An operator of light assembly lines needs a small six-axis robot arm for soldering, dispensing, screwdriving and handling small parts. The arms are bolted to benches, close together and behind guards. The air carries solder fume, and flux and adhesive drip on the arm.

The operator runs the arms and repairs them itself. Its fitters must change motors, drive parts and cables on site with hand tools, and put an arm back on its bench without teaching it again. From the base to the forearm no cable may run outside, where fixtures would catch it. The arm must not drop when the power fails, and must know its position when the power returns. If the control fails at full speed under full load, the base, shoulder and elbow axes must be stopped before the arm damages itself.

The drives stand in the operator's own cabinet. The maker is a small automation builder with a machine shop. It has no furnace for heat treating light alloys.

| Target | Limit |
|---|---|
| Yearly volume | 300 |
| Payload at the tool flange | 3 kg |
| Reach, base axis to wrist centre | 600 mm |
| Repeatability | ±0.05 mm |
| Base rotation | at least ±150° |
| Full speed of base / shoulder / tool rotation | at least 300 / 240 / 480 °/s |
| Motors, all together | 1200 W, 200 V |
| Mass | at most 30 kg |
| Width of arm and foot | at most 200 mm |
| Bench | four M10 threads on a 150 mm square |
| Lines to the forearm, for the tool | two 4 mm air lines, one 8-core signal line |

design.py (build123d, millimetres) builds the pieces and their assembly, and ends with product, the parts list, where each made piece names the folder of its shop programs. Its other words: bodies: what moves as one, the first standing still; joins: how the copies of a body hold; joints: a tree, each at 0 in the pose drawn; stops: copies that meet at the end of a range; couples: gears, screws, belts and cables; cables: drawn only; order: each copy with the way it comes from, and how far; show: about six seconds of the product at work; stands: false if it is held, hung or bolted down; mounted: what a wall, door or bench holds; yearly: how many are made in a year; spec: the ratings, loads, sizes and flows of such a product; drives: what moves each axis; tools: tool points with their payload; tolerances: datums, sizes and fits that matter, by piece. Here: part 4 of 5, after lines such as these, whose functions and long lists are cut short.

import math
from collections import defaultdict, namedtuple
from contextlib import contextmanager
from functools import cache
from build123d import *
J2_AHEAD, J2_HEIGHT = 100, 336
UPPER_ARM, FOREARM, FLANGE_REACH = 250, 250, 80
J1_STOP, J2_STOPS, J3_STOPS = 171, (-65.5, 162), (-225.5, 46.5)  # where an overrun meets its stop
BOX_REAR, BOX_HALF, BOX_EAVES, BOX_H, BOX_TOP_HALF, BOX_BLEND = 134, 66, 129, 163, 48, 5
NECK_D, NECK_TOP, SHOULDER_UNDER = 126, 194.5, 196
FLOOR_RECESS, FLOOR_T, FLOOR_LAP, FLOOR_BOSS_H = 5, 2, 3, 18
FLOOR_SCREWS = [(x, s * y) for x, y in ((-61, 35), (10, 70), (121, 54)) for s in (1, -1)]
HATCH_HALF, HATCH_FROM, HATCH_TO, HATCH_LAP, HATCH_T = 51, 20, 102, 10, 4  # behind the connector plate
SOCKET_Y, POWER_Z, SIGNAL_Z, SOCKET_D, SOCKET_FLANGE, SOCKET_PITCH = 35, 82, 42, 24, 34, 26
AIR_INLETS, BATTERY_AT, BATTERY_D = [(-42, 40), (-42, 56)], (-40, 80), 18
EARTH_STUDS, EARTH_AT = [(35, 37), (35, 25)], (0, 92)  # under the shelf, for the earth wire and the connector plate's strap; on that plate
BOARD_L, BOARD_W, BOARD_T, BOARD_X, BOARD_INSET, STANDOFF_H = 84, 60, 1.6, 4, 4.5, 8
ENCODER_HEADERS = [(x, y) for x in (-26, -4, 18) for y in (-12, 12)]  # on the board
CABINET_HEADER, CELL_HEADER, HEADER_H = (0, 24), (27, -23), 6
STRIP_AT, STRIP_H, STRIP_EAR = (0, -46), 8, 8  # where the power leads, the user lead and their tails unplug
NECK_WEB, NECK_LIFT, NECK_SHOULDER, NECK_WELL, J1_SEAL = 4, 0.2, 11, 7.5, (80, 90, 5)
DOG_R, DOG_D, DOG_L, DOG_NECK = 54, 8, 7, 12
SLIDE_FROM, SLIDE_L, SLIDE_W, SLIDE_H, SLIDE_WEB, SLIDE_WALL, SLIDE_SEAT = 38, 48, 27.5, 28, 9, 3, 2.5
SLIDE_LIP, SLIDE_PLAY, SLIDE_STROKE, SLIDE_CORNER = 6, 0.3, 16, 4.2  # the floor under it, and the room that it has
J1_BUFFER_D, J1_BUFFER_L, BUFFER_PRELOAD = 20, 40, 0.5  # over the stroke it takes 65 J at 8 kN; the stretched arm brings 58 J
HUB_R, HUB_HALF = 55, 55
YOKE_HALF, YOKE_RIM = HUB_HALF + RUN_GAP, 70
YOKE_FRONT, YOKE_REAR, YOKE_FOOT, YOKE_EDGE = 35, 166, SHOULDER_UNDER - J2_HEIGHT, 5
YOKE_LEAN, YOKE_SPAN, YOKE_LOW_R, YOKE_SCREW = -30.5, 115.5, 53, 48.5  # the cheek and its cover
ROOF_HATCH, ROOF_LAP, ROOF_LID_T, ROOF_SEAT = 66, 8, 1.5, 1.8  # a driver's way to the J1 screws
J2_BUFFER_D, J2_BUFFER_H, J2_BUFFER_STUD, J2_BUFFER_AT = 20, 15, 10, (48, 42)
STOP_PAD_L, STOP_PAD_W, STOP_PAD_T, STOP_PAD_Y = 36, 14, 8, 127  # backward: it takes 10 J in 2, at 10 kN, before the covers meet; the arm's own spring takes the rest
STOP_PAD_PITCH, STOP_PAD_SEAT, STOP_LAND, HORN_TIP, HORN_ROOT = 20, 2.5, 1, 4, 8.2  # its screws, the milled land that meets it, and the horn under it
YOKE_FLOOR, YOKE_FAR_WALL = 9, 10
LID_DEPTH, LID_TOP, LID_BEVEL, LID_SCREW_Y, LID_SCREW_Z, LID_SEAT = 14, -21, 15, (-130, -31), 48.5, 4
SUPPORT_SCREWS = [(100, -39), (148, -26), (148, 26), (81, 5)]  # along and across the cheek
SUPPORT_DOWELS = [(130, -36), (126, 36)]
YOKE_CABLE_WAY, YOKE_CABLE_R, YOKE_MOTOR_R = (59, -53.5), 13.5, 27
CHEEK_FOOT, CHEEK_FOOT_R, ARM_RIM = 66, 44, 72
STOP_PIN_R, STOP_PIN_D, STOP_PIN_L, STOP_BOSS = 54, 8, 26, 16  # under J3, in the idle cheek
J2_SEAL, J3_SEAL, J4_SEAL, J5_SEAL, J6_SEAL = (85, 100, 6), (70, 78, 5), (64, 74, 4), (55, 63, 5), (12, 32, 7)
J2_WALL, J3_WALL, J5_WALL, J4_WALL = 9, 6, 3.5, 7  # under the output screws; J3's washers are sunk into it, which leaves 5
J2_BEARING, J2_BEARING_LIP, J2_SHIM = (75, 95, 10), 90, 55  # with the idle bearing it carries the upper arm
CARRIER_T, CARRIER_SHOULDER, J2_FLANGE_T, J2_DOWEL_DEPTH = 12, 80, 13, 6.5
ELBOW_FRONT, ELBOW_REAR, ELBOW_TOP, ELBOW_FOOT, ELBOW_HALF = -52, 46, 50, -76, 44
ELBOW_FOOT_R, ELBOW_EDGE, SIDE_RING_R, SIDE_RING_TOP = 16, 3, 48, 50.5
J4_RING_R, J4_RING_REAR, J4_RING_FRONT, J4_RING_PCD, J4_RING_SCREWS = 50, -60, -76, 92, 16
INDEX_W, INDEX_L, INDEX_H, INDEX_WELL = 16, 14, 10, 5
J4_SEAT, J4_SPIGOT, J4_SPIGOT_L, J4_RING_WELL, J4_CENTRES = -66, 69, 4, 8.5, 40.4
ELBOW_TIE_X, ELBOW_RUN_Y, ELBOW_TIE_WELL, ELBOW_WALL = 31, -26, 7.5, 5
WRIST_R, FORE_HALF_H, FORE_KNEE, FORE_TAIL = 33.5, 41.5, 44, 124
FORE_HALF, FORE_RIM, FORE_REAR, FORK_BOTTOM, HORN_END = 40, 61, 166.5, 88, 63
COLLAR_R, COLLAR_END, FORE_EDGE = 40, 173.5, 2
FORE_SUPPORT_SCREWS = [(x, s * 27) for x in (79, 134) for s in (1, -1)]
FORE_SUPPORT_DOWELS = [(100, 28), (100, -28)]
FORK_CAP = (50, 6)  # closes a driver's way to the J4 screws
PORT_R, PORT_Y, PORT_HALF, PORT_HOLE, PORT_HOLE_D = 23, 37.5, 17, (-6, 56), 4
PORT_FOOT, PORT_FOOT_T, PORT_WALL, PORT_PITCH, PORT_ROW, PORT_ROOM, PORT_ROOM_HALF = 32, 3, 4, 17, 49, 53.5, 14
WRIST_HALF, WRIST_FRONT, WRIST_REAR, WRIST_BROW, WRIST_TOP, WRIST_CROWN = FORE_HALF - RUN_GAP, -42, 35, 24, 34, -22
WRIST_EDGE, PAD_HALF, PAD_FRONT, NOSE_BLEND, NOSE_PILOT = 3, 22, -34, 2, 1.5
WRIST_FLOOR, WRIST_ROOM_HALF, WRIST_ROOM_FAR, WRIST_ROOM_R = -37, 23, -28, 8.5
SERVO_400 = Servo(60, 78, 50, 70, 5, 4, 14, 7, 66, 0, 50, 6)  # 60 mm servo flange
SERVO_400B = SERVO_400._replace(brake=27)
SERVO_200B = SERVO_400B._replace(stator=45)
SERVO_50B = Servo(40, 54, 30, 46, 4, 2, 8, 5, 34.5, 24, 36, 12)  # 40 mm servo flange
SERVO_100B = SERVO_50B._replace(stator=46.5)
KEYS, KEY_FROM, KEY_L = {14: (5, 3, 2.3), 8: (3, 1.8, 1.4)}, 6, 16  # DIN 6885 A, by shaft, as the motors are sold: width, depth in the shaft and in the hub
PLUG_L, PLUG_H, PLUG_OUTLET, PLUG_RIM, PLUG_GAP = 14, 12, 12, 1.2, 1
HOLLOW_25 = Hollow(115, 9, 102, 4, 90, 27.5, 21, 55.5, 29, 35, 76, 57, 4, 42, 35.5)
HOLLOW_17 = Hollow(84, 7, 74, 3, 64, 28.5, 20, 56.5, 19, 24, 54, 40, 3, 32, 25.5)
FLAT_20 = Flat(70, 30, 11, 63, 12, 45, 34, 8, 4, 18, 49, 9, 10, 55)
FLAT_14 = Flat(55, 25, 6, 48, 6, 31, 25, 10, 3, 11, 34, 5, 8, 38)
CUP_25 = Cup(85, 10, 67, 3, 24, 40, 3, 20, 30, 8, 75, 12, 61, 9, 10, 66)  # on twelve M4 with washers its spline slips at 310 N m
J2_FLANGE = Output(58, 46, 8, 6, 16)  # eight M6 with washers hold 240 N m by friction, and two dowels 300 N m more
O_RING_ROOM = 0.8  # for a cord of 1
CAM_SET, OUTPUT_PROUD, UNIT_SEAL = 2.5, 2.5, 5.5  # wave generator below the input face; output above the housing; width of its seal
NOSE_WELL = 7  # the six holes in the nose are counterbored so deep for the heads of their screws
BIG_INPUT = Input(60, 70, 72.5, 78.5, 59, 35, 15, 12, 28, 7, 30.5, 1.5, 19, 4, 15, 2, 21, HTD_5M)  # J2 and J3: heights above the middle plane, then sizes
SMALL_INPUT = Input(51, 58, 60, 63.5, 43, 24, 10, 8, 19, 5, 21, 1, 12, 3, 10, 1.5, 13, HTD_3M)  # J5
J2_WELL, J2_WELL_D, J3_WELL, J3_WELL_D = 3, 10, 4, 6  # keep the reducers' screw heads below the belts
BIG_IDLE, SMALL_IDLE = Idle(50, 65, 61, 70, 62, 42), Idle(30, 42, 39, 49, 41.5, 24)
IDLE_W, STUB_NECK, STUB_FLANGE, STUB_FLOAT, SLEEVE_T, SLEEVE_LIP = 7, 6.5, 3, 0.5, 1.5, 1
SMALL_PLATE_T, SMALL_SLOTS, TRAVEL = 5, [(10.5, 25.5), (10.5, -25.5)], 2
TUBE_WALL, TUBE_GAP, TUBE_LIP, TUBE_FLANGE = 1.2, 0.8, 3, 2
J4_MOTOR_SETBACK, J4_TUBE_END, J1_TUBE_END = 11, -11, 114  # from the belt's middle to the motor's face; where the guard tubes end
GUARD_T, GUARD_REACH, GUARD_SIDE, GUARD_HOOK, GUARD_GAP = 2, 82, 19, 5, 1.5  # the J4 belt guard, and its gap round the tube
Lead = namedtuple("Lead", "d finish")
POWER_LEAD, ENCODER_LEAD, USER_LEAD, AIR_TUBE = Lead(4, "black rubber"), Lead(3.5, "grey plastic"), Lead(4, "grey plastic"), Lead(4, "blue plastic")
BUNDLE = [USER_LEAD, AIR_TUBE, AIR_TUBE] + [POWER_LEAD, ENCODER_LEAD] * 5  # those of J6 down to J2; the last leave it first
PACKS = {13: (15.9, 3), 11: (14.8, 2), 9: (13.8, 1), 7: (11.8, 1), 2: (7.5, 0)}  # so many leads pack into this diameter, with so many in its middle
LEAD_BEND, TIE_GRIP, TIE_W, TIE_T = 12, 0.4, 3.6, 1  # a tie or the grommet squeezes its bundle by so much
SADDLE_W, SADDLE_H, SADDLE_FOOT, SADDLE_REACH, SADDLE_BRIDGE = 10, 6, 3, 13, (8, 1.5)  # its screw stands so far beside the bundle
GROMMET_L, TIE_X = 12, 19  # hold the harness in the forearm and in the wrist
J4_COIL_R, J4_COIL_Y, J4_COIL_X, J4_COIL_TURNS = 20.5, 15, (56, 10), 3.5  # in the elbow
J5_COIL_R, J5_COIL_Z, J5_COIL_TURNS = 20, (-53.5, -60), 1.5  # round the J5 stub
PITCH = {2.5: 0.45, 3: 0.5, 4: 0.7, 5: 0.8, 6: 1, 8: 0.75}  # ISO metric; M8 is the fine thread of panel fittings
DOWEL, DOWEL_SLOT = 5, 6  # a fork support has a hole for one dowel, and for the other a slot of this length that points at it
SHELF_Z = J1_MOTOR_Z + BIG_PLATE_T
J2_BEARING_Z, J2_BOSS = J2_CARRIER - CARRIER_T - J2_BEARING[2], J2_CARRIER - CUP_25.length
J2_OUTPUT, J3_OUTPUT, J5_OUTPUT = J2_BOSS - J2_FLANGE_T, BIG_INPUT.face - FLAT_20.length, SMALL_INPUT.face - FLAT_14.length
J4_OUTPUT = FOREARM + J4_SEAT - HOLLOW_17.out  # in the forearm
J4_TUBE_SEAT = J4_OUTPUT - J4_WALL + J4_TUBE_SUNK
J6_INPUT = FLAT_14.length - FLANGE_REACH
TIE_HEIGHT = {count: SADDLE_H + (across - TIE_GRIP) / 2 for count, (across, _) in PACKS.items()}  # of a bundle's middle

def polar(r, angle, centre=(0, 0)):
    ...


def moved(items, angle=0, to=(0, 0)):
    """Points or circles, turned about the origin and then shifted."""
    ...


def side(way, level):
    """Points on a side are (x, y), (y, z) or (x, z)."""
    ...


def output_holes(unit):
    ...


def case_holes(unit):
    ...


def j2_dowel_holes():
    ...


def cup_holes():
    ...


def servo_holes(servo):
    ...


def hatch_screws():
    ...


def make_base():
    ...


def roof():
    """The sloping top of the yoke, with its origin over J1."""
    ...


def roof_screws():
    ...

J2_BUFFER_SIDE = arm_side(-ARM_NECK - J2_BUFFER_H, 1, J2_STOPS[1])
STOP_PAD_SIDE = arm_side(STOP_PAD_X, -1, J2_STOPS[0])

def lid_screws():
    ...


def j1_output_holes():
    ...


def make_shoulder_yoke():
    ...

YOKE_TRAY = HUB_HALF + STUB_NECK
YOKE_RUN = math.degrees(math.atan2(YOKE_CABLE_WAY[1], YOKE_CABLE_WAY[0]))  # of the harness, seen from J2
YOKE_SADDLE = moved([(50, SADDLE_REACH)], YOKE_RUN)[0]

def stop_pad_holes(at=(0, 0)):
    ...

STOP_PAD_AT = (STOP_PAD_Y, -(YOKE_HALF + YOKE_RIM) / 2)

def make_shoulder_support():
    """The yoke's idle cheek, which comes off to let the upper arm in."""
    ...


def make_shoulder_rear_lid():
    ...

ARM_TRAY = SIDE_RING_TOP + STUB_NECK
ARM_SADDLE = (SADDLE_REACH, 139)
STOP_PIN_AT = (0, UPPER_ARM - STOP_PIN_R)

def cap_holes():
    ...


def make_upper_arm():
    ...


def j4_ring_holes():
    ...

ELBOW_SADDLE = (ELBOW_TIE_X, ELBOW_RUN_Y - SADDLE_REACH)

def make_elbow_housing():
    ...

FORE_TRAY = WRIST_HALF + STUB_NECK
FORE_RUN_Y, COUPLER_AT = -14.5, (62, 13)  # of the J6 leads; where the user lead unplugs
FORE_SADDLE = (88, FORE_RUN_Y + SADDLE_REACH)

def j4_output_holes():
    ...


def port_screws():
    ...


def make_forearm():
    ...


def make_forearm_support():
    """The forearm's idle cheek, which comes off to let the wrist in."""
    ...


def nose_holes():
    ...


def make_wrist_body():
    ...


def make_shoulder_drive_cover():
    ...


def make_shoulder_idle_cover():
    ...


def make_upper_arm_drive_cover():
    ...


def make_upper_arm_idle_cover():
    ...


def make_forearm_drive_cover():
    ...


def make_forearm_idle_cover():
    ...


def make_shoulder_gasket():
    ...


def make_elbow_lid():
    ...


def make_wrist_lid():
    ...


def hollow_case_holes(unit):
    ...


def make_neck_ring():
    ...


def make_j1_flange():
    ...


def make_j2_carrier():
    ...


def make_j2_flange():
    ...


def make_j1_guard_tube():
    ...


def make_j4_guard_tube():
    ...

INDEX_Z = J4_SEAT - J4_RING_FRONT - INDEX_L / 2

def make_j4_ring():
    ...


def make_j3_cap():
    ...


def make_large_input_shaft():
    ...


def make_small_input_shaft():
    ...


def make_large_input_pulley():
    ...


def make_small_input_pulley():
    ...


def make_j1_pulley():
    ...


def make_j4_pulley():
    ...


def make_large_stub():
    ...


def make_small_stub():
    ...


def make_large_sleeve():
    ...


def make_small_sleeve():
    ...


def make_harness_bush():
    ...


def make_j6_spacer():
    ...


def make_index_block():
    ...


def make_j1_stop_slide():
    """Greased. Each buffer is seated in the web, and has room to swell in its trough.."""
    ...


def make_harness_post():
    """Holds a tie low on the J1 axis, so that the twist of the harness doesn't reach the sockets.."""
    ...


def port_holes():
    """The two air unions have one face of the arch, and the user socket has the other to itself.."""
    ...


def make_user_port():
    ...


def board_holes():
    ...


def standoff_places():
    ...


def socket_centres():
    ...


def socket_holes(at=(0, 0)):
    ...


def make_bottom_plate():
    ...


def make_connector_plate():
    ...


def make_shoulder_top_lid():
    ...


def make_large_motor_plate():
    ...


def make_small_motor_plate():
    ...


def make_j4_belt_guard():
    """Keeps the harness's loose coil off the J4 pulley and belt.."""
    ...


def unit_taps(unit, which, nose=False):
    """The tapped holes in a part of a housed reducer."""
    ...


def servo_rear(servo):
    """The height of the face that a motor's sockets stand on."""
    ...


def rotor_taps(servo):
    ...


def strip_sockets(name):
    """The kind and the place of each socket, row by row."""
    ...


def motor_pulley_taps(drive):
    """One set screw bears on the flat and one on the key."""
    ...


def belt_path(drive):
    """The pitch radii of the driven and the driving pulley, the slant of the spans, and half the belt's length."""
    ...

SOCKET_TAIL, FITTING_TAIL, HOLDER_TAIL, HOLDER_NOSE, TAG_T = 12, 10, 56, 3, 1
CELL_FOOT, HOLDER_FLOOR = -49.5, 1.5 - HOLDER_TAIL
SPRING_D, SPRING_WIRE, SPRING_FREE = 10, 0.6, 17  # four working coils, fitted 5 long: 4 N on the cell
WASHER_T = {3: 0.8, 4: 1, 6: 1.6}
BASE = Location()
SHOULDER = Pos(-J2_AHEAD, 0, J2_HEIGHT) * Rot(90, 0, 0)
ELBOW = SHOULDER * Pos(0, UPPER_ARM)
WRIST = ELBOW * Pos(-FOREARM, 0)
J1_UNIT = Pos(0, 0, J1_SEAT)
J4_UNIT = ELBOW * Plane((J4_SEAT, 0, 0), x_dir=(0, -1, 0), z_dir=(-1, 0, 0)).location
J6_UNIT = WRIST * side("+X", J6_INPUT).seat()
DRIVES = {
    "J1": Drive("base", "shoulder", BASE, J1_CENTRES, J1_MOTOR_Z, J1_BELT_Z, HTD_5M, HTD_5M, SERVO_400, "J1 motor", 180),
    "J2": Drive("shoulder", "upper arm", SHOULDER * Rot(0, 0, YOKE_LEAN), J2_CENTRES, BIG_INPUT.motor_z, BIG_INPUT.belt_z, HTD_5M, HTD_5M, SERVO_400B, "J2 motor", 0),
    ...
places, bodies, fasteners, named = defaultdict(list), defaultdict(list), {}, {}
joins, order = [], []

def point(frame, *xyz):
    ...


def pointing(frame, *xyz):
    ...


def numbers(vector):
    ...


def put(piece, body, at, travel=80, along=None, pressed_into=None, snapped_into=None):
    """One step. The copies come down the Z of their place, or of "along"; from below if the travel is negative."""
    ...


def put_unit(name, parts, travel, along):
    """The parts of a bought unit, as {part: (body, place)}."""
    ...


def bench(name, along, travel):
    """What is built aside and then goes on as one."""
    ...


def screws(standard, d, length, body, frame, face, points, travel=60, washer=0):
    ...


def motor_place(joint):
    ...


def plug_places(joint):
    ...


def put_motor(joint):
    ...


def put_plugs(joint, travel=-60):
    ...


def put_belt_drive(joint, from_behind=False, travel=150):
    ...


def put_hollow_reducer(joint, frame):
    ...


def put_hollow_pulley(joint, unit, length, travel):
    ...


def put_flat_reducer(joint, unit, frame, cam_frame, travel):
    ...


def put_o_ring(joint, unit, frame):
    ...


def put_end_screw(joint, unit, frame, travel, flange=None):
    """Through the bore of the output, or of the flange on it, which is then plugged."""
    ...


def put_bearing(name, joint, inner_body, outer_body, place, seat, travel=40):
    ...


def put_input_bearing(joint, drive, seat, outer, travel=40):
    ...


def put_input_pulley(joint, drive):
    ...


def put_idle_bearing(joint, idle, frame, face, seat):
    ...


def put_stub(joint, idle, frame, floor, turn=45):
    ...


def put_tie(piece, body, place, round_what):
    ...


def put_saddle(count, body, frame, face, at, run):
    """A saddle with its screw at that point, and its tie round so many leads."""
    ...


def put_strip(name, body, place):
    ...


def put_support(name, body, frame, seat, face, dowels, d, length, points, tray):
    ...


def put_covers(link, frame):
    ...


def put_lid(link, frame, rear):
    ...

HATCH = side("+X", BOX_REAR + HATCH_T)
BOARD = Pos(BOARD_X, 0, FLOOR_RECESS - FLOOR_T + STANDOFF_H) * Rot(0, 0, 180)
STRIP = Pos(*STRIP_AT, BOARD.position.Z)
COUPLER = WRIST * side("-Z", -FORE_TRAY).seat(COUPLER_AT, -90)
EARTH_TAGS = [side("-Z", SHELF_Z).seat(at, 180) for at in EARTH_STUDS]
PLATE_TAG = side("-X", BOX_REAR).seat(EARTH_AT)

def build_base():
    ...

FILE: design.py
def build_shoulder():
    unit = SHOULDER * Pos(0, 0, BIG_INPUT.face)
    slide, rearward = Pos(DOG_R, 0, SHOULDER_UNDER + SLIDE_LIP), side("+X", 0).seat()
    with bench("yoke", BASE, 40):
        yoke = put("Shoulder yoke", "shoulder", SHOULDER)
        with bench("J1 stop", rearward, 35):
            put("J1 stop slide", "shoulder", slide)
            for way, s in (("+Y", 1), ("-Y", -1)):
                put("J1 buffer", "shoulder", slide * side(way, s * SLIDE_WEB / 2).seat((0, SLIDE_H / 2)), 25)
        put("J2 buffer", "shoulder", SHOULDER * J2_BUFFER_SIDE.seat(J2_BUFFER_AT), 30)
    screws("ISO4762", 4, 25, "shoulder", BASE, side("+Z", SHOULDER_UNDER + YOKE_FLOOR), j1_output_holes(), 160, washer=9)
    put_input_bearing("J2", BIG_INPUT, yoke, False, 140)
    put("Large input shaft", "J2 input", DRIVES["J2"].axis, -150)
    put_input_bearing("J2", BIG_INPUT, yoke, True)
    put_input_pulley("J2", BIG_INPUT)
    with bench("J2 reducer", unit, -130):
        flange = put("J2 flange", "upper arm", SHOULDER)
        put("Dowel", "upper arm", [SHOULDER * side("-Z", J2_OUTPUT + J2_DOWEL_DEPTH - 0.5).seat(at) for at in j2_dowel_holes()], 30, pressed_into=flange)
        named["J2", "reducer"] = cup = {"flexspline": put("J2 reducer flexspline", "upper arm", SHOULDER, 40)}
        screws("ISO4762", 6, 12, "upper arm", SHOULDER, side("+Z", J2_BOSS + CUP_25.boss_t), cup_holes())
        cup["wave generator"] = put("J2 reducer wave generator", "J2 input", unit * Rot(0, 0, YOKE_LEAN), 40)
        put("J2 reducer circular spline", "shoulder", SHOULDER, 40)
        carrier = put("J2 carrier", "shoulder", SHOULDER, -50)
        put_o_ring("J2", CUP_25, unit)
    screws("ISO4762", 4, 25, "shoulder", SHOULDER, side("+Z", YOKE_RIM - J2_WELL), case_holes(CUP_25), washer=9)
    put_end_screw("J2", CUP_25, unit, 120, flange)
    with bench("upper arm", SHOULDER, -140):
        arm = put("Upper arm", "upper arm", SHOULDER)
        put_bearing("J2 bearing", "J2", "shoulder", "upper arm", SHOULDER * Pos(0, 0, J2_BEARING_Z), arm)
        put("J2 seal", "upper arm", SHOULDER * Pos(0, 0, HUB_HALF), 40, pressed_into=arm)
    joins.append(["J2 bearing inner ring-1", carrier, "glue"])  # it slides on, wetted with retaining compound
    screws("ISO4762", 6, 20, "upper arm", SHOULDER, side("-Z", J2_OUTPUT - J2_WALL), output_holes(J2_FLANGE), 110, washer=12)
    put_idle_bearing("J2", BIG_IDLE, SHOULDER, HUB_HALF, arm)
    put("J2 shim ring", "shoulder", SHOULDER * side("-Z", -HUB_HALF).seat(), 30)  # picked so that the stub takes up the play of the two bearings
    support = put_support("Shoulder support", "shoulder", SHOULDER, yoke, YOKE_HALF, moved(SUPPORT_DOWELS, YOKE_LEAN), 5, 16, moved(SUPPORT_SCREWS, YOKE_LEAN), YOKE_TRAY)
    put("J2 stop pad", "shoulder", SHOULDER * STOP_PAD_SIDE.seat(STOP_PAD_AT), 15)
    screws("ISO7380", 3, 8, "shoulder", SHOULDER, STOP_PAD_SIDE.down(-STOP_PAD_SEAT), stop_pad_holes(STOP_PAD_AT), 20)
    put("Harness bush", "shoulder", SHOULDER * side("-Z", -YOKE_TRAY).seat(YOKE_CABLE_WAY), 40, snapped_into=support)
    put_stub("J2", BIG_IDLE, SHOULDER, YOKE_TRAY, 0)
    put_belt_drive("J2")
    put_plugs("J2")
    put_saddle(11, "shoulder", SHOULDER, side("-Z", -YOKE_TRAY), YOKE_SADDLE, YOKE_RUN + 180)

def build_elbow():
    unit = ELBOW * Pos(0, 0, BIG_INPUT.face)
    with bench("elbow housing", BASE, 140):
        housing = put("Elbow housing", "elbow", ELBOW)
        put("J3 seal", "elbow", ELBOW * Pos(0, 0, SIDE_RING_TOP), 30, pressed_into=housing)
        put_idle_bearing("J3", BIG_IDLE, ELBOW, SIDE_RING_TOP, housing)
        far_wall = side("+Z", ELBOW_WALL - ELBOW_HALF)
        place = ELBOW * far_wall.seat(ELBOW_SADDLE, 180) * Pos(0, -SADDLE_REACH)
        saddle = put("Tie saddle", "elbow", place, 20)
        put("Saddle nut", "elbow", ELBOW * far_wall.down(-SADDLE_FOOT).seat(ELBOW_SADDLE), 10)
        screws("ISO7380", 4, 12, "elbow", ELBOW, side("-Z", ELBOW_TIE_WELL - SIDE_RING_TOP), [ELBOW_SADDLE], 30)
    with bench("J3 reducer on its cap", ELBOW, 60):
        cap = put("J3 cap", "upper arm", ELBOW)
        put_input_bearing("J3", BIG_INPUT, cap, False)
        put("Large input shaft", "J3 input", DRIVES["J3"].axis, -40)
        put_input_bearing("J3", BIG_INPUT, cap, True)
        put_input_pulley("J3", BIG_INPUT)
        put(f"O-ring {FLAT_20.o_ring}", "upper arm", unit * Pos(0, 0, -O_RING_ROOM / 2), -40)
        put_flat_reducer("J3", FLAT_20, unit, unit * Rot(0, 0, -90), -40)
        screws("ISO4762", 3, 12, "upper arm", ELBOW, side("+Z", BIG_INPUT.wall - J3_WELL), case_holes(FLAT_20))
        put_end_screw("J3", FLAT_20, unit, 50)
    screws("ISO4762", 3, 12, "upper arm", ELBOW, side("+Z", BIG_INPUT.wall), cap_holes())
    screws("ISO4762", 4, 12, "elbow", ELBOW, side("-Z", J3_OUTPUT - J3_WALL + WASHER_T[4]), output_holes(FLAT_20), 120, washer=9)
    put_stub("J3", BIG_IDLE, ELBOW, ARM_TRAY)
    put("Stop pin", "upper arm", SHOULDER * Pos(*STOP_PIN_AT, -ARM_RIM), -40, pressed_into="Upper arm-1")
    put_belt_drive("J3")
    put_plugs("J3")
    put_saddle(9, "upper arm", SHOULDER, side("-Z", -ARM_TRAY), ARM_SADDLE, 90)
    put("J4 ring", "elbow", J4_UNIT, 30)
    screws("ISO4762", 3, 12, "elbow", J4_UNIT, side("+Z", J4_SEAT - J4_RING_FRONT - J4_RING_WELL), j4_ring_holes())
    put("Index block", "elbow", J4_UNIT, 30)
    screws("ISO4762", 4, 12, "elbow", J4_UNIT, side("+X", J4_RING_R + INDEX_H - INDEX_WELL), [(0, INDEX_Z)], 25)
    put_hollow_reducer("J4", J4_UNIT)
    screws("ISO4762", 3, 12, "elbow", J4_UNIT, side("+Z", HOLLOW_17.flange), hollow_case_holes(HOLLOW_17))
    put_hollow_pulley("J4", HOLLOW_17, 12, 110)
    put_belt_drive("J4", from_behind=True, travel=110)
    put("J4 belt guard", "elbow", motor_place("J4") * Pos(0, 0, -GUARD_T), -110)
    screws("ISO4762", 4, 16, "elbow", motor_place("J4"), side("-Z", -GUARD_T), SMALL_SLOTS, 110)
    put_plugs("J4")
    put_tie("Tie for 9 leads", "elbow", place, saddle)


def build_forearm():
    forward, unit = DRIVES["J6"].axis, WRIST * Pos(0, 0, SMALL_INPUT.face)
    with bench("forearm", forward, 40):
        forearm = put("Forearm", "forearm", WRIST)
        put("J4 seal", "forearm", WRIST * side("+X", COLLAR_END).seat(), 30, pressed_into=forearm)
    screws("ISO4762", 3, 12, "forearm", WRIST, side("-X", J4_OUTPUT - J4_WALL), j4_output_holes(), 220)
    guard = put("J4 guard tube", "forearm", WRIST * side("-X", J4_TUBE_SEAT).seat(), 280, snapped_into=forearm)
    put("Harness grommet", "forearm", WRIST * side("-X", J4_TUBE_SEAT - TUBE_FLANGE).seat(), 200, pressed_into=guard)
    put("Sealing cap", "forearm", WRIST * side("-X", FORK_BOTTOM).seat(), 140, pressed_into=forearm)
    put_input_bearing("J5", SMALL_INPUT, forearm, False, 110)
    with bench("wrist", WRIST, -120):
        body = put("Wrist body", "wrist", WRIST)
        put("J5 seal", "wrist", WRIST * Pos(0, 0, WRIST_HALF), 30, pressed_into=body)
        put_flat_reducer("J5", FLAT_14, unit, unit, 40)
        screws("ISO7380", 3, 8, "wrist", WRIST, side("-Z", J5_OUTPUT - J5_WALL), output_holes(FLAT_14), 80)
        put("Small input shaft", "J5 input", WRIST, 30)
        put_end_screw("J5", FLAT_14, unit, 100)
        put_o_ring("J5", FLAT_14, unit)
        put_idle_bearing("J5", SMALL_IDLE, WRIST, WRIST_HALF, body)
        put_motor("J6")
        screws("ISO4762", 4, 12, "wrist", motor_place("J6"), side("-Z", -SERVO_50B.flange), servo_holes(SERVO_50B), 100)
        put_plugs("J6")
        put_tie("Cable tie", "wrist", motor_place("J6") * Pos(0, 0, WRIST_FLOOR - TIE_X), named["J6", "motor"]["brake"])
        put_lid("wrist", WRIST, WRIST_REAR)
        put("J6 spacer", "J6 rotor", motor_place("J6"), 40)
        put("J6 seal", "wrist", WRIST * side("+X", J6_INPUT - NOSE_PILOT + J6_SEAL[2]).seat(), -30, pressed_into=body)
        put(f"O-ring {FLAT_14.o_ring}", "wrist", J6_UNIT * Pos(0, 0, -O_RING_ROOM / 2), -30)
        put_flat_reducer("J6", FLAT_14, J6_UNIT, J6_UNIT * Rot(0, 0, -90), -40)
        screws("ISO4762", 2.5, 20, "wrist", J6_UNIT, side("-Z", OUTPUT_PROUD - FLAT_14.length + NOSE_WELL), nose_holes())
        put_end_screw("J6", FLAT_14, J6_UNIT, 40)
    screws("ISO4762", 3, 12, "forearm", WRIST, side("+Z", SMALL_INPUT.wall), case_holes(FLAT_14))
    put_input_bearing("J5", SMALL_INPUT, forearm, True)
    put_input_pulley("J5", SMALL_INPUT)
    put_support("Forearm support", "forearm", WRIST, forearm, FORE_HALF, FORE_SUPPORT_DOWELS, 4, 12, FORE_SUPPORT_SCREWS, FORE_TRAY)
    put_stub("J5", SMALL_IDLE, WRIST, FORE_TRAY)
    put_belt_drive("J5", travel=120)
    put_plugs("J5")
    put_saddle(2, "forearm", WRIST, side("-Z", -FORE_TRAY), FORE_SADDLE, 180)
    with bench("user port", BASE, 30):
        put("User port", "forearm", WRIST)
        put("Air bulkhead", "forearm", [WRIST * side("+Z", PORT_HALF).seat(at) for at in port_holes()["+Z"]], 30)
        put("User socket", "forearm", [WRIST * side("-Z", -PORT_HALF).seat(at) for at in port_holes()["-Z"]], 30)
    screws("ISO7380", 3, 8, "forearm", WRIST, side("+Y", FORE_HALF_H + PORT_FOOT_T), port_screws(), 40)
    put_strip("User coupler", "forearm", COUPLER)


def close_up():
    """The connector plate goes on with its tails hanging out below. All is then plugged into the bottom plate while that is held 100 under its place."""
    floor, panel = Pos(0, 0, FLOOR_RECESS - FLOOR_T), HATCH.down(HATCH_T).seat()
    with bench("connector plate", panel, 80):
        put("Connector plate", "base", panel)
        for name, at in zip(("Power socket", "Signal socket"), socket_centres()):
            put(name, "base", HATCH.seat(at), 30)
            screws("ISO7380", 3, 6, "base", BASE, HATCH.down(-2), socket_holes(at), 30)
        put("Air bulkhead", "base", [HATCH.seat(at) for at in AIR_INLETS], 30)
        holder = HATCH.seat(BATTERY_AT)
        put_unit("Battery holder", {part: ("base", holder) for part in ("body", "spring")}, 70, holder)
        put("Battery holder nut", "base", holder, -70)
        put("Cell", "base", holder * Pos(0, 0, CELL_FOOT), 70)
        put("Battery holder cap", "base", holder, 20)
        put("Earth tag", "base", PLATE_TAG, 30)  # on bare metal, under a toothed washer
        screws("ISO7380", 4, 6, "base", BASE, side("-X", BOX_REAR - TAG_T), [EARTH_AT], 30, washer=8)
    screws("ISO7380", 3, 10, "base", BASE, HATCH, hatch_screws(), 30)
    put("Earth tag", "base", EARTH_TAGS, 120)  # on the milled seat, which stays bare, under toothed washers
    screws("ISO4762", 4, 8, "base", BASE, side("-Z", SHELF_Z - TAG_T), EARTH_STUDS, 120, washer=8)
    with bench("bottom plate", floor, -40):
        bottom = put("Bottom plate", "base", floor)
        put("Standoff", "base", [floor * Pos(*at) for at in standoff_places()], -20, pressed_into=bottom)
        put("Battery board", "base", BOARD, 30)
        screws("ISO7380", 3, 6, "base", BOARD, side("+Z", BOARD_T), board_holes(), 30)
        put_strip("Header strip", "base", STRIP)
    screws("ISO7380", 4, 8, "base", floor, side("-Z", 0), FLOOR_SCREWS, 30)
    put("Shoulder top lid", "shoulder", SHOULDER * roof().down(ROOF_SEAT).seat(), 20)
    screws("ISO7380", 3, 6, "shoulder", SHOULDER, roof().down(ROOF_SEAT - ROOF_LID_T), roof_screws(), 20)
    put("Shoulder rear lid", "shoulder", SHOULDER, 40, J6_UNIT)
    screws("ISO4762", 4, 10, "shoulder", SHOULDER, side("+X", YOKE_REAR + LID_SEAT), lid_screws(), 30)
    put_lid("elbow", ELBOW, ELBOW_REAR)
    for link, frame in (("shoulder", SHOULDER), ("upper arm", SHOULDER), ("forearm", WRIST)):
        put_covers(link, frame)


build_base()
build_shoulder()
build_elbow()
build_forearm()
close_up()


# ======== Harness. Each lead has a plug at both ends, and they are threaded one after the other; the air tubes go last.
# Encoder and user plugs pass the J4 tube. A motor plug doesn't: the power leads of J5 and J6 go through with their crimped contacts bare,
# and these then click into the plug. Ties, drawn tight on saddles, hold the harness on both sides of every joint: under J1, on the shoulder
# support, on the upper arm, in the elbow and on the forearm support, with the grommet in the forearm and the tie in the wrist. Between these
# the leads have no jacket: their ETFE cores and screened pairs lie loose and greased, untwisted with each joint in the middle of its range.
# In the base every lead and tail goes round the front of the column, which leaves the slack to take either plate off and unplug it.
# Each lead is drawn as one round cable, without its cores or screen
def run(body, frame, *points):
    return [(body, point(frame, *p)) for p in points]


def coil(r, turns, levels, start):
    """The corners (x, y, level) of a coil that runs clockwise, with eight to a turn."""
    count, step = round(8 * turns), 360 / 8
    return [(*polar(r / math.cos(math.radians(step / 2)), start - step * (k + 0.5)), levels[0] + (levels[1] - levels[0]) * k / (count - 1)) for k in range(count)]


YOKE_RUN_Z, ARM_RUN_Z, FORE_RUN_Z = -YOKE_TRAY - TIE_HEIGHT[11], -ARM_TRAY - TIE_HEIGHT[9], -FORE_TRAY - TIE_HEIGHT[2]
ELBOW_RUN_Z = ELBOW_WALL - ELBOW_HALF + TIE_HEIGHT[9]
J4_MOUTH, FORE_LANE_X = 150.5, 143  # where the leads part in the forearm, and where they cross it
LEAVE_AT = {"J4": 12.5, "J5": 6}  # these motors' leads leave the bundle so far to the rear of its corner
BUNDLE_TURN = 0  # of the first lead's place in the bundle
BASE_COIL = [(20, 0, 46), (-54, 0, 46), (-40, 48, 52), (22, 48, 52), (0, 0, 52)]
J3_LOOP = [(-22, 180, 0), (-28, 261, 0), (-11, 277.5, 0), (11, 277.5, 0), (28, 261, -2), (26, 222, -5), (15, 211, -5), (-1, 211, -5), (-13, 227, -5), (0, UPPER_ARM, -3)]
J4_COIL = [(x, J4_COIL_Y + y, ELBOW_RUN_Z + J4_COIL_R + z) for z, y, x in coil(J4_COIL_R, J4_COIL_TURNS, J4_COIL_X, 180)]
TRUNK = [  # stretches of the bundle: how many leads go on from each of these corners
    (13, run("base", BASE, *BASE_COIL)),
    (13, run("shoulder", SHOULDER, (J2_AHEAD, YOKE_FOOT + 28, 0), (YOKE_CABLE_WAY[0], YOKE_FOOT + 28, 0), (*YOKE_CABLE_WAY, 0))),
    (11, run("shoulder", SHOULDER, (*YOKE_CABLE_WAY, YOKE_RUN_Z), (0, 0, YOKE_RUN_Z)) + run("upper arm", SHOULDER, (0, 0, -17))),
    (9, run("upper arm", SHOULDER, (22, 34, -22), (2, 72, -35), (0, 104, ARM_RUN_Z), (0, 154, ARM_RUN_Z), *[(x, y, ARM_RUN_Z + z) for x, y, z in J3_LOOP])),
    (9, run("elbow", ELBOW, (0, 0, ELBOW_RUN_Z), (13, ELBOW_RUN_Y, ELBOW_RUN_Z), (ELBOW_TIE_X + 2, ELBOW_RUN_Y, ELBOW_RUN_Z))),
    (7, run("elbow", ELBOW, (J4_COIL_X[0], ELBOW_RUN_Y, ELBOW_RUN_Z), *J4_COIL, (5, 6, 10), (-8, 0, 0), (J4_TUBE_END - 10, 0, 0))),
    (7, run("forearm", WRIST, (J4_MOUTH, 0, 0), (0, 0, 0))),
]


def slot(k, count):
    """Where the k-th lead lies in a bundle of so many."""
    (across, middle), sizes = PACKS[count], [lead.d for lead in BUNDLE[:count]]
    if k < middle:
        return polar(sizes[k] / 2 / math.sin(math.pi / middle) if middle > 1 else 0, BUNDLE_TURN + 360 * (k + 1) / middle)
    return polar((across - sizes[k]) / 2, BUNDLE_TURN + 360 * (sum(sizes[middle:k]) + sizes[k] / 2) / sum(sizes[middle:]))


def beside(path, slots):
    """The corners of a lead that has a place (across, up) beside each inner corner of a path, which starts level."""
    up, found = Vector(0, 0, 1), []
    across = (path[1][1] - path[0][1]).normalized().cross(up)
    for (_, a), (body, b), (_, c), (u, v) in zip(path, path[1:], path[2:], slots):
        come, go, offset = (b - a).normalized(), (c - b).normalized(), across * u + up * v
        found.append((body, b + offset - come * (offset.dot(go) / (1 + come.dot(go)))))
        across, up = (way - (come + go) * (way.dot(go) / (1 + come.dot(go))) for way in (across, up))
    return found


def in_trunk(k):
    """The corners of the k-th lead, up to the one at which it leaves the bundle."""
    slots = [slot(k, count) for count, stretch in TRUNK for _ in stretch if k < count]
    return beside([corner for _, stretch in TRUNK for corner in stretch], slots[1:] + slots[-1:])


def cable(lead, corners, bend=LEAD_BEND):
    """A lead along straight runs, with its corners rounded."""
    runs = [(b - a).normalized() for (_, a), (_, b) in zip(corners, corners[1:])]
    through = [(*corners[0], runs[0])]
    for (body, at), come, go in zip(corners[1:], runs, runs[1:]):
        reach = bend * math.tan(math.radians(come.get_angle(go)) / 2)
        through += [(body, at - come * reach, come), (body, at + go * reach, go)] if reach > 0.5 else [(body, at, go)]
    through.append((*corners[-1], runs[-1]))
    return {"d": lead.d, "finish": lead.finish, "through": [[body, numbers(at), numbers(way)] for body, at, way in through]}


def on_board(at, rise):
    """The first corners of a lead that rises from a header on the board."""
    return run("base", BOARD, (*at, BOARD_T + HEADER_H), (*at, BOARD_T + HEADER_H + rise))


def on_strip(n, rise):
    """The first corners of a lead that rises from a plug on the header strip."""
    return run("base", STRIP * strip_sockets("Header strip")[n][1], (PLUG_L / 2, 0, -PLUG_H), (PLUG_L / 2, 0, -PLUG_H - rise))


def to_coupler(n):
    """The last corners of a lead that crosses the forearm to a plug on the user coupler."""
    end = COUPLER * strip_sockets("User coupler")[n][1] * Pos(PLUG_L, 0, -PLUG_H / 2)
    _, y, z = (WRIST.inverse() * end).position
    return run("forearm", WRIST, (FORE_LANE_X + 3, y, -12), (FORE_LANE_X + 3, y, z)) + [("forearm", end.position)]


def motor_end(joint, k):
    """The last corners of a motor's power lead (k = 0) or encoder lead (k = 1)."""
    plug, body = plug_places(joint)[k], DRIVES[joint].carrier
    sideways, front, back = (PLUG_L, 0, -PLUG_H / 2), (PLUG_OUTLET, 0, 0), (PLUG_OUTLET, 0, -PLUG_H)
    if joint == "J1":
        return run(body, plug, (PLUG_L + 22, 0, -PLUG_H / 2), sideways)
    if joint == "J2":
        return run(body, plug, (PLUG_OUTLET, 0, -PLUG_H - 20), back)
    if joint == "J3":
        return run(body, plug, (PLUG_L + 12, 0, -PLUG_H / 2), sideways)
    if joint == "J4":
        return run(body, ELBOW, (J4_COIL_X[0] + LEAVE_AT[joint] - 2 * (-1) ** k, 8 + 5 * k, -31)) + run(body, plug, (PLUG_L + 22 + 5 * k, 0, -PLUG_H / 2), sideways)
    if joint == "J5":
        return run(body, plug, (PLUG_OUTLET, 0, 19), front)
    lane, top = (FORE_LANE_X, FORE_RUN_Y), J5_COIL_Z[1] - 4.5
    path = [(*lane, 0), (*lane, FORE_RUN_Z), (70, FORE_RUN_Y, FORE_RUN_Z), (40, -J5_COIL_R, J5_COIL_Z[0]), *coil(J5_COIL_R, J5_COIL_TURNS, J5_COIL_Z, -90),
            (40, J5_COIL_R, top + 2), (40, -12.5, top), (0, 0, top), (0, 0, 0)]
    beside_it = ((POWER_LEAD, ENCODER_LEAD)[k].d - PACKS[2][0]) / 2 * (-1) ** k
    pair = beside(run("forearm", WRIST, *path), [(0, beside_it)] * len(path))
    return run("forearm", WRIST, (FORE_LANE_X, FORE_RUN_Y + beside_it, -10)) + pair + run(body, plug, (PLUG_OUTLET, 0, WRIST_FLOOR - servo_rear(SERVO_50B)), front)


def arm_leads():
    leads = []
    for n, joint in enumerate(DRIVES):
        for k, (lead, start) in enumerate(((POWER_LEAD, on_strip(n, 16 + n)), (ENCODER_LEAD, on_board(ENCODER_HEADERS[n], 15)))):
            middle = in_trunk(len(BUNDLE) - 2 * n + k) if n else beside(run("base", BASE, *BASE_COIL), [(2 * (-1) ** k, -10)] * 3)
            middle[-1] = (middle[-1][0], middle[-1][1] + pointing(ELBOW, LEAVE_AT.get(joint, 0), 0, 0))
            leads.append(cable(lead, start + middle + motor_end(joint, k)))

    def to_port(x, way):
        z = -6.5 * way
        return run("forearm", WRIST, (min(x + 12, 138), 22.5, z), (x, 29.5, z), (x, PORT_ROW, z), (x, PORT_ROW, way * (PORT_HALF - FITTING_TAIL)))

    for k, ((y, z), (x, _)) in enumerate(zip(AIR_INLETS, port_holes()["+Z"][::-1]), 1):
        start = run("base", BASE, (BOX_REAR + HATCH_T - FITTING_TAIL, y, z), (108, y, z), (70, y, 56 + 5 * k))
        leads.append(cable(AIR_TUBE, start + in_trunk(k) + run("forearm", WRIST, (FORE_LANE_X + 8 - 5 * k, 18 - 5 * k, 2 * k)) + to_port(x, 1)))
    leads.append(cable(USER_LEAD, on_strip(len(DRIVES), 20) + in_trunk(0) + to_coupler(0)))
    leads.append(cable(USER_LEAD, to_coupler(1)[::-1] + to_port(FORE_TAIL, -1)))
    return leads


def tails():
    """From the connector plate: the power, user and encoder cores of its two sockets, the cell's lead, the earth wire and the plate's strap."""
    rear, front, earth = BOX_REAR + HATCH_T - SOCKET_TAIL, [(45, 52), (-25, 62), (-66, 15), (-50, -45)], Lead(2.5, "green plastic")
    power_plug, user_plug, plug_top = len(DRIVES) + 1, len(DRIVES) + 2, STRIP.position.Z + STRIP_H + PLUG_H
    (wire_tag, strap_tag), tag_end = EARTH_TAGS, (14, 0, 2)
    power = run("base", BASE, *[(*at, POWER_Z) for at in [(rear, SOCKET_Y + 3), (100, SOCKET_Y + 3), *front]]) + on_strip(power_plug, POWER_Z - plug_top)[::-1]
    user = run("base", BASE, (rear, SOCKET_Y + 8, SIGNAL_Z + 3), (112, SOCKET_Y + 8, SIGNAL_Z + 3), *[(*at, POWER_Z + 7) for at in [(95, 53), *front]]) + on_strip(user_plug, POWER_Z + 7 - plug_top)[::-1]
    signal = run("base", BASE, (rear, SOCKET_Y, SIGNAL_Z), (110, SOCKET_Y, SIGNAL_Z), *[(*at, 28) for at in [(70, 50), *front[1:3], (-52, -24)]]) + on_board(CABINET_HEADER, 23)[::-1]
    cell = run("base", BASE, (BOX_REAR + HATCH_T - HOLDER_TAIL, *BATTERY_AT), (-35, *BATTERY_AT)) + on_board(CELL_HEADER, 60)[::-1]
    wire = run("base", BASE, *[(x, EARTH_STUDS[0][1], POWER_Z + 8) for x in (rear, -25)]) + run("base", wire_tag, (60, 0, 2), tag_end)
    strap = run("base", strap_tag, tag_end, (50, 0, 2)) + run("base", BASE, (-15, 33.5, 95), (113, 34.5, 96)) + run("base", PLATE_TAG, (22, 0, 14), (22, 0, 2), tag_end)
    return [cable(Lead(7, "black rubber"), power, 21), cable(USER_LEAD, user), cable(Lead(6, "grey plastic"), signal, 18), cable(Lead(2.5, "red plastic"), cell), cable(earth, wire, 7.5), cable(earth, strap, 7.5)]


# ======== Parts list
GREY, BLUE, GREY_RUBBER, URETHANE = "#c8c8c8 paint", "#8a9cbe plastic", "#c8c8c8 rubber", "polyurethane rubber"
CAST, BAR, STEEL, TOUGH_STEEL, SHEET, ACETAL = "aluminium A356", "aluminium 6061-T6", "steel C45", "alloy steel 42CrMo4", "mild steel S235", "acetal (POM)"


def made(material, finish, *names):
    return {name: {"folder": name.lower().replace(" ", "_"), "material": material, "finish": finish} for name in names}


def female(taps):
    return [{"male": False, "d": t.d, "pitch": PITCH[t.d], "from": numbers(t.side.seat(at).position), "to": numbers(t.side.down(t.depth).seat(at).position)} for t in taps for at in t.points]


def thread(male, d, pitch, start, end):
    return [{"male": male, "d": d, "pitch": pitch, "from": [0, 0, start], "to": [0, 0, end]}]


def bought(name, material, finish, grams, threads=(), **words):
    return {"bought": name, "material": material, "finish": finish, "grams": grams, **({"threads": threads} if threads else {}), **words}


def hollow_unit(joint, unit, name, grams):
    parts = zip(("housing", "output", "input shaft"), ("grey steel", "bright steel", "bright steel"), grams)
    return {f"{joint} reducer {part}": bought(name, "alloy steel", finish, g, female(unit_taps(unit, part))) for part, finish, g in parts}


def flat_unit(joint, unit, name, grams):
    parts = zip(("circular spline", "bearing housing", "seal", "flexspline", "wave generator"), grams)
    metal = GREY if joint == "J6" else "bright steel"
    return {f"{joint} reducer {part}": bought(name, *(("rubber NBR", "black rubber") if part == "seal" else ("alloy steel", metal)), g, female(unit_taps(unit, part, joint == "J6"))) for part, g in parts}


def servo_unit(motor, servo, name, grams):
    looks = {"stator": ("aluminium, copper, electrical steel", "black paint"), "rotor": ("steel", "bright steel"), "encoder": ("PBT", "black plastic"), "brake": ("steel", "dark grey paint")}
    return {f"{motor} {part}": bought(name, *look, g, female(rotor_taps(servo) if part == "rotor" else [])) for (part, look), g in zip(looks.items(), grams)}


def ball_bearing(piece, name, grams):
    return {f"{piece} {part}": bought(name, "bearing steel", "bright steel", round(grams * share, 1)) for part, share in (("inner ring", 0.35), ("outer ring", 0.65))}


def fastener(standard, d, length, washer):
    if not washer:
        return {"bought": f"{standard} M{d:g}x{length}", "finish": "bright steel" if standard == "ISO7380" else "blackened steel"}
    name = f"{'socket' if standard == 'ISO4762' else 'button head'} screw M{d}x{length} with captive washer {washer}"
    return bought(name, "steel", "zinc steel", round(0.045 * d * length + 0.005 * washer**2, 1), thread(True, d, PITCH[d], 0, WASHER_T[d] - length))


def belt_piece(d):
    length = round(2 * belt_path(d)[3])
    return bought(f"timing belt HTD {d.belt.pitch}M, {d.belt.width} wide, endless, {length} long", "rubber", "black rubber", round(length * d.belt.pitch * d.belt.width / 1400, 1), flexible=True)


def pulley_piece(joint, grams, flanges="two flanges"):
    d = DRIVES[joint]
    name = f"timing pulley HTD {d.belt.pitch}M, {d.pulley.teeth} teeth, {d.belt.width} mm belt, {flanges}, bore {d.servo.shaft} with keyway"
    return bought(name, "aluminium 6061", "aluminium", grams, female(motor_pulley_taps(d)))


CUP_SET = "strain wave reducer, cup component set 25 (CSF-25-100-2A), 100 to 1, 67 N m"
HOLDER = f"panel battery holder for one AA cell, M18 x 1, with an ejecting contact spring {SPRING_FREE} long"
pieces = {
    **made(CAST, GREY, "Base", "Shoulder yoke", "Shoulder rear lid", "Upper arm", "Elbow housing", "Forearm", "Wrist body"),
    **made(BAR, GREY, "Neck ring", "Shoulder support", "J4 ring", "Index block", "Forearm support", "User port"),
    **made(BAR, "aluminium", "Harness post", "J3 cap", "J1 pulley", "J4 pulley", "Large input pulley", "Small input pulley"),
    **made(STEEL, "blackened steel", "J1 flange", "J2 flange", "J2 carrier", "Large input shaft", "Small input shaft", "Large stub", "Small stub", "J6 spacer"),
    **made(TOUGH_STEEL, "blackened steel", "J1 stop slide"),
    **made(SHEET, "zinc steel", "Large motor plate", "Small motor plate", "J4 belt guard", "Bottom plate"),
    **made(SHEET, GREY, "Connector plate", "Shoulder top lid"),
    **made(ACETAL, "white plastic", "J1 guard tube", "J4 guard tube", "Large sleeve", "Small sleeve", "Harness bush"),
    **made("ABS", BLUE, *(f"{link} {which} cover" for link in ("Shoulder", "Upper arm", "Forearm") for which in ("drive", "idle"))),
    **made("ABS", "#c8c8c8 plastic", "Elbow lid", "Wrist lid"),
    **made("foam", GREY_RUBBER, "Shoulder gasket", "Upper arm gasket", "Forearm gasket"),
    **made("FR4", "green plastic", "Battery board"),
    **hollow_unit("J1", HOLLOW_25, "strain wave reducer, hollow unit 25, 80 to 1, 63 N m, bore 29", (1428, 420, 200)),
    **{f"J2 reducer {part}": bought(CUP_SET, "alloy steel", "bright steel", g) for part, g in (("circular spline", 195), ("flexspline", 60), ("wave generator", 165))},
    **flat_unit("J3", FLAT_20, "strain wave reducer, flat housed unit 20, 80 to 1, 24 N m", (145, 235, 2, 150, 115)),
    **hollow_unit("J4", HOLLOW_17, "strain wave reducer, hollow unit 17, 80 to 1, 22 N m, bore 19", (680, 200, 120)),
    **flat_unit("J5", FLAT_14, "strain wave reducer, flat housed unit 14, 80 to 1, 5.4 N m", (65, 175, 2, 65, 35)),
    **flat_unit("J6", FLAT_14, "strain wave reducer, flat housed unit 14, 50 to 1, 3.7 N m", (65, 170, 2, 65, 35)),
    **servo_unit("J1 motor", SERVO_400, "AC servo motor 400 W, 200 V, 1.27 N m, 2.5 A, 17-bit absolute encoder", (690, 330, 60)),
    **servo_unit("J2 motor", SERVO_400B, "AC servo motor 400 W, 200 V, 1.27 N m, 2.5 A, 24 V brake, 17-bit absolute encoder", (690, 350, 60, 400)),
    **servo_unit("J3 motor", SERVO_200B, "AC servo motor 200 W, 200 V, 0.64 N m, 1.5 A, 24 V brake, 17-bit absolute encoder", (440, 230, 60, 400)),

    **servo_unit("J4 motor", SERVO_100B, "AC servo motor 100 W, 200 V, 0.32 N m, 0.9 A, 24 V brake, 17-bit absolute encoder", (255, 115, 35, 170)),
    **servo_unit("Wrist motor", SERVO_50B, "AC servo motor 50 W, 200 V, 0.16 N m, 0.6 A, 24 V brake, 17-bit absolute encoder", (170, 85, 35, 170)),
    "Motor plug": bought("keyed motor plug, 2 x 3 ways at 3 mm pitch, crimp contacts, latching, 250 V 8.5 A", "PA66", "black plastic", 3),
    "Power plug": bought("keyed power plug, 3 x 12 ways at 3 mm pitch, crimp contacts, latching, 250 V 7.5 A", "PA66", "black plastic", 12),
    "Encoder plug": bought("keyed encoder plug, 6 ways and screen, latching, 30 V 1 A", "PA66", "grey plastic", 2),
    "User plug": bought("keyed signal plug, 8 ways, latching, 30 V 1.5 A", "PA66", "grey plastic", 2),
    "Header strip": bought("header strip, one 36-way to six keyed 6-way sockets at 3 mm pitch, 250 V 7.5 A, and two 8-way signal sockets", "PA66", "black plastic", 35),
    "User coupler": bought("through header with two keyed 8-way signal sockets, 30 V 1.5 A", "PA66", "black plastic", 3),
    "J1 motor pulley": pulley_piece("J1", 60, "one flange"),
    "Large motor pulley": pulley_piece("J2", 65),
    "Small motor pulley": pulley_piece("J5", 30),
    "J4 motor pulley": pulley_piece("J4", 18),
    "Large key": bought(f"parallel key DIN 6885 A, 5 x 5 x {KEY_L}", "steel", "bright steel", 3),
    "Small key": bought(f"parallel key DIN 6885 A, 3 x 3 x {KEY_L}", "steel", "bright steel", 1.1),
    **{f"{joint} belt": belt_piece(d) for joint, d in DRIVES.items() if d.belt},
    **ball_bearing("Large input bearing", "flanged ball bearing F6902-2RS, 15 x 28 x 7", 19),
    **ball_bearing("Small input bearing", "flanged ball bearing F6800-2RS, 10 x 19 x 5", 6),
    "Large shim ring": bought("support ring DIN 988, 15 x 21 x 1.5", "steel", "bright steel", 2),
    "Small shim ring": bought("shim ring 10 x 13 x 1", "steel", "bright steel", 0.4),
    **ball_bearing("J2 bearing", "ball bearing 6815-2RS C3, {} x {} x {}".format(*J2_BEARING), 150),
    "J2 shim ring": bought(f"shim ring {BIG_IDLE.journal} x {J2_SHIM} x {STUB_FLOAT}", "steel", "bright steel", 1.6),
    **ball_bearing("Large idle bearing", "ball bearing 6810-2RS C3, 50 x 65 x 7", 50),
    **ball_bearing("Small idle bearing", "ball bearing 6806-2RS, 30 x 42 x 7", 26),
    **{f"J{n} seal": bought("rotary shaft seal {} x {} x {}, nbr".format(*size), "rubber", "black rubber", g) for n, size, g in zip(range(1, 7), (J1_SEAL, J2_SEAL, J3_SEAL, J4_SEAL, J5_SEAL, J6_SEAL), (14, 28, 10, 9, 8, 8))},
    **{f"O-ring {unit.o_ring}": {"bought": f"ORING {unit.o_ring}x1"} for unit in (CUP_25, FLAT_20, FLAT_14)},
    **{f"Bore plug {d}": bought(f"sealing cap {d} x 3, rubber-covered steel", "rubber", "grey rubber", 1.5) for d in (FLAT_20.bore, J2_FLANGE.bore, FLAT_14.bore)},
    "J1 buffer": bought(f"polyurethane buffer {J1_BUFFER_D} x {J1_BUFFER_L}, 95 Shore A", URETHANE, "red rubber", 15),
    "J2 buffer": bought(f"polyurethane buffer {J2_BUFFER_D} x {J2_BUFFER_H} with stud M6, 95 Shore A", URETHANE, GREY_RUBBER, 12, thread(True, 6, PITCH[6], 0, -J2_BUFFER_STUD)),
    "J2 stop pad": bought(f"polyurethane buffer pad {STOP_PAD_L} x {STOP_PAD_W} x {STOP_PAD_T} with two sunk holes, 95 Shore A", URETHANE, GREY_RUBBER, 4.5),
    "Sealing cap": bought("sealing cap {} x {}, rubber-covered steel".format(*FORK_CAP), "rubber", "grey rubber", 14),
    "Tie saddle": bought("cable tie saddle for an M4 screw", "PA66", "black plastic", 0.8),
    **{f"Tie for {count} leads": bought("cable tie 3.6 x 100", "PA6", "black plastic", 0.4, flexible=True) for count in (13, 11, 9, 2)},
    "Harness grommet": bought("split strain-relief grommet, 15 hole, 11.4 bore", "rubber", "black rubber", 1.2),
    "Cable tie": bought("cable tie 3.6 x 200", "PA6", "black plastic", 0.7, flexible=True),
    "Power socket": bought("flange receptacle, 37 pins, 250 V 7.5 A, key N", "aluminium", "nickel", 35),
    "Signal socket": bought("flange receptacle, 37 pins, 250 V 7.5 A, key W", "aluminium", "nickel", 35),
    "Air bulkhead": bought("push-in bulkhead union with inside hexagon, 4 mm tube, M8 x 0.75, 10 bar", "brass", "nickel", 5, thread(True, 8, PITCH[8], 0, -FITTING_TAIL)),
    "User socket": bought("circular connector M8 A, 8 pins, panel, with leads 200 long, 30 V 1.5 A", "brass", "nickel", 5, thread(True, 8, PITCH[8], 0, -FITTING_TAIL)),
    "Battery holder body": bought(HOLDER, "PA66", "black plastic", 8, thread(True, BATTERY_D, 1, 0, -12) + thread(False, 16, 1, HOLDER_NOSE, -1)),
    "Battery holder spring": bought(HOLDER, "stainless steel", "nickel", 0.4, flexible=True),
    "Battery holder nut": bought("panel nut M18 x 1", "brass", "nickel", 3, thread(False, BATTERY_D, 1, -HATCH_T, -HATCH_T - 3)),
    "Battery holder cap": bought("screw cap M16 x 1 with contact, for the panel battery holder", "PA66", "black plastic", 2, thread(True, 16, 1, HOLDER_NOSE, -0.5)),
    "Cell": bought("lithium cell ER14505, AA, 3.6 V, not rechargeable", "steel", "purple plastic", 18),
    "Earth tag": bought("ring terminal M4, 1.5 mm2", "copper", "tin", 1),
    "Standoff": {"bought": f"STANDOFF M3x{STANDOFF_H}"},
    "Dowel": {"bought": f"ISO2338 {DOWEL}x12"},
    "Jack screw": {"bought": "ISO4017 M3x12"},
    "Lock nut": {"bought": "ISO4032 M3"},
    "Saddle nut": {"bought": "ISO4032 M4"},
    "Stop pin": {"bought": f"ISO2338 {STOP_PIN_D}x{STOP_PIN_L}"},
    "Set screw M3": {"bought": "ISO4026 M3x6"},
    "Set screw M4": {"bought": "ISO4026 M4x8"},
    **{name: fastener(*sizes) for name, sizes in sorted(fasteners.items())},
}

# ======== Axes: a point and the direction, range, ratio, rated and peak torque in N m, and speed in degrees a second.
# The controller ends each range, and keeps the wrist off the base and the floor. Stops lie just beyond both ends of J1, J2 and J3;
# those of J1 and J2 are buffered. The J1 stop's slide moves only in an overrun, and is listed with the shoulder
# The forearm's covers are wider than the upper arm's fork, so the controller also ties J3 to J4: once J4 is rolled
# further than so many degrees from its zero, J3 keeps to the range beside it, and J4 can't roll on while J3 lies outside that.
J3_BY_J4 = {1: (-221, 41), 10: (-214, 33)}
# It ties J2 to J1 in the same way, because the lowered upper arm and elbow would swing into the base's rear box.
J2_BY_J1 = {115: (-65, 153), 130: (-65, 142)}
Axle = namedtuple("Axle", "frame range ratio rated peak speed")
AXES = {
    "J1": Axle(J1_UNIT, (-170, 170), 80, 63, 137, 335),
    "J2": Axle(SHOULDER, (-65, 160), 100, 67, 157, 270),
    "J3": Axle(ELBOW, (-225, 46), 80, 24, 51, 335),
    "J4": Axle(J4_UNIT, (-200, 200), 80, 8.5, 26, 335),  # through 30 to 36 teeth the motor gives 0.38 N m, of which the sealed reducer's drag takes 0.25
    "J5": Axle(WRIST, (-135, 135), 80, 5.4, 16, 335),
    "J6": Axle(J6_UNIT, (-360, 360), 50, 3.7, 12, 540),
}
joints, couples, drives = [], [], []
for joint, a in AXES.items():
    d, reducer, motor = DRIVES[joint], named[joint, "reducer"], named[joint, "motor"]
    hinge = {"type": "hinge", "on": d.carrier, "at": numbers(a.frame.position), "axis": numbers(pointing(a.frame, 0, 0, 1))}
    gearing = [reducer["input shaft"], reducer["output"]] if "output" in reducer else [reducer["wave generator"], reducer["flexspline"]]
    joints += [{"name": joint, "moves": d.link, **hinge, "range": list(a.range)}, {"name": f"{joint} rotor", "moves": f"{joint} rotor", **hinge, "at": numbers(motor_place(joint).position)}]
    couples.append({"follows": f"{joint} input" if d.belt else f"{joint} rotor", "drive": joint, "ratio": -a.ratio, "between": gearing, "unit": True})
    if d.belt:
        joints.append({"name": f"{joint} input", "moves": f"{joint} input", **hinge})
        couples.append({"follows": f"{joint} rotor", "drive": f"{joint} input", "between": [named[joint, "motor pulley"], named[joint, "pulley"]], "belt": f"{joint} belt-1"})
    drives.append({"joint": joint, "by": [motor["stator"], motor["rotor"]], "rated": a.rated, "peak": a.peak, "speed": a.speed, "brake": bool(d.servo.brake)})
stops = [{"joint": "J1", "at": s * J1_STOP, "between": ["J1 stop slide-1", "Neck ring-1"]} for s in (-1, 1)]
stops += [{"joint": "J2", "at": at, "between": ["Upper arm-1", buffer]} for at, buffer in zip(J2_STOPS, ("J2 stop pad-1", "J2 buffer-1"))]
stops += [{"joint": "J3", "at": at, "between": ["Elbow housing-1", "Stop pin-1"]} for at in J3_STOPS]


def copies(name, piece):
    return [place * piece for place in places[name]]


if __name__ == "__main__":
    assembly = Compound(children=[
        *copies("Base", make_base()),  # Base
        *copies("Shoulder yoke", make_shoulder_yoke()),  # Shoulder yoke
        *copies("Shoulder rear lid", make_shoulder_rear_lid()),  # Shoulder rear lid
        *copies("Upper arm", make_upper_arm()),  # Upper arm
        *copies("Elbow housing", make_elbow_housing()),  # Elbow housing
        *copies("Forearm", make_forearm()),  # Forearm
        *copies("Wrist body", make_wrist_body()),  # Wrist body
        *copies("Neck ring", make_neck_ring()),  # Neck ring
        *copies("Shoulder support", make_shoulder_support()),  # Shoulder support
        *copies("J4 ring", make_j4_ring()),  # J4 ring
        *copies("Index block", make_index_block()),  # Index block
        *copies("Forearm support", make_forearm_support()),  # Forearm support
        *copies("User port", make_user_port()),  # User port
        *copies("Harness post", make_harness_post()),  # Harness post
        *copies("Small motor plate", make_small_motor_plate()),  # Small motor plate
        *copies("J3 cap", make_j3_cap()),  # J3 cap
        *copies("J1 pulley", make_j1_pulley()),  # J1 pulley
        *copies("J4 pulley", make_j4_pulley()),  # J4 pulley
        *copies("Large input pulley", make_large_input_pulley()),  # Large input pulley
        *copies("Small input pulley", make_small_input_pulley()),  # Small input pulley
        *copies("J1 flange", make_j1_flange()),  # J1 flange
        *copies("J1 stop slide", make_j1_stop_slide()),  # J1 stop slide
        *copies("J2 flange", make_j2_flange()),  # J2 flange
        *copies("J2 carrier", make_j2_carrier()),  # J2 carrier
        *copies("Large input shaft", make_large_input_shaft()),  # Large input shaft
        *copies("Small input shaft", make_small_input_shaft()),  # Small input shaft
        *copies("Large stub", make_large_stub()),  # Large stub
        *copies("Small stub", make_small_stub()),  # Small stub
        *copies("J6 spacer", make_j6_spacer()),  # J6 spacer
        *copies("Large motor plate", make_large_motor_plate()),  # Large motor plate
        *copies("J4 belt guard", make_j4_belt_guard()),  # J4 belt guard
        *copies("Bottom plate", make_bottom_plate()),  # Bottom plate
        *copies("Connector plate", make_connector_plate()),  # Connector plate
        *copies("Shoulder top lid", make_shoulder_top_lid()),  # Shoulder top lid
        *copies("J1 guard tube", make_j1_guard_tube()),  # J1 guard tube
        *copies("J4 guard tube", make_j4_guard_tube()),  # J4 guard tube
        *copies("Large sleeve", make_large_sleeve()),  # Large sleeve
        *copies("Small sleeve", make_small_sleeve()),  # Small sleeve
        *copies("Harness bush", make_harness_bush()),  # Harness bush
        *copies("Shoulder drive cover", make_shoulder_drive_cover()),  # Shoulder drive cover
        *copies("Shoulder idle cover", make_shoulder_idle_cover()),  # Shoulder idle cover
        *copies("Upper arm drive cover", make_upper_arm_drive_cover()),  # Upper arm drive cover
        *copies("Upper arm idle cover", make_upper_arm_idle_cover()),  # Upper arm idle cover
        *copies("Forearm drive cover", make_forearm_drive_cover()),  # Forearm drive cover
        *copies("Forearm idle cover", make_forearm_idle_cover()),  # Forearm idle cover
        *copies("Elbow lid", make_elbow_lid()),  # Elbow lid
        *copies("Wrist lid", make_wrist_lid()),  # Wrist lid
        *copies("Shoulder gasket", make_shoulder_gasket()),  # Shoulder gasket
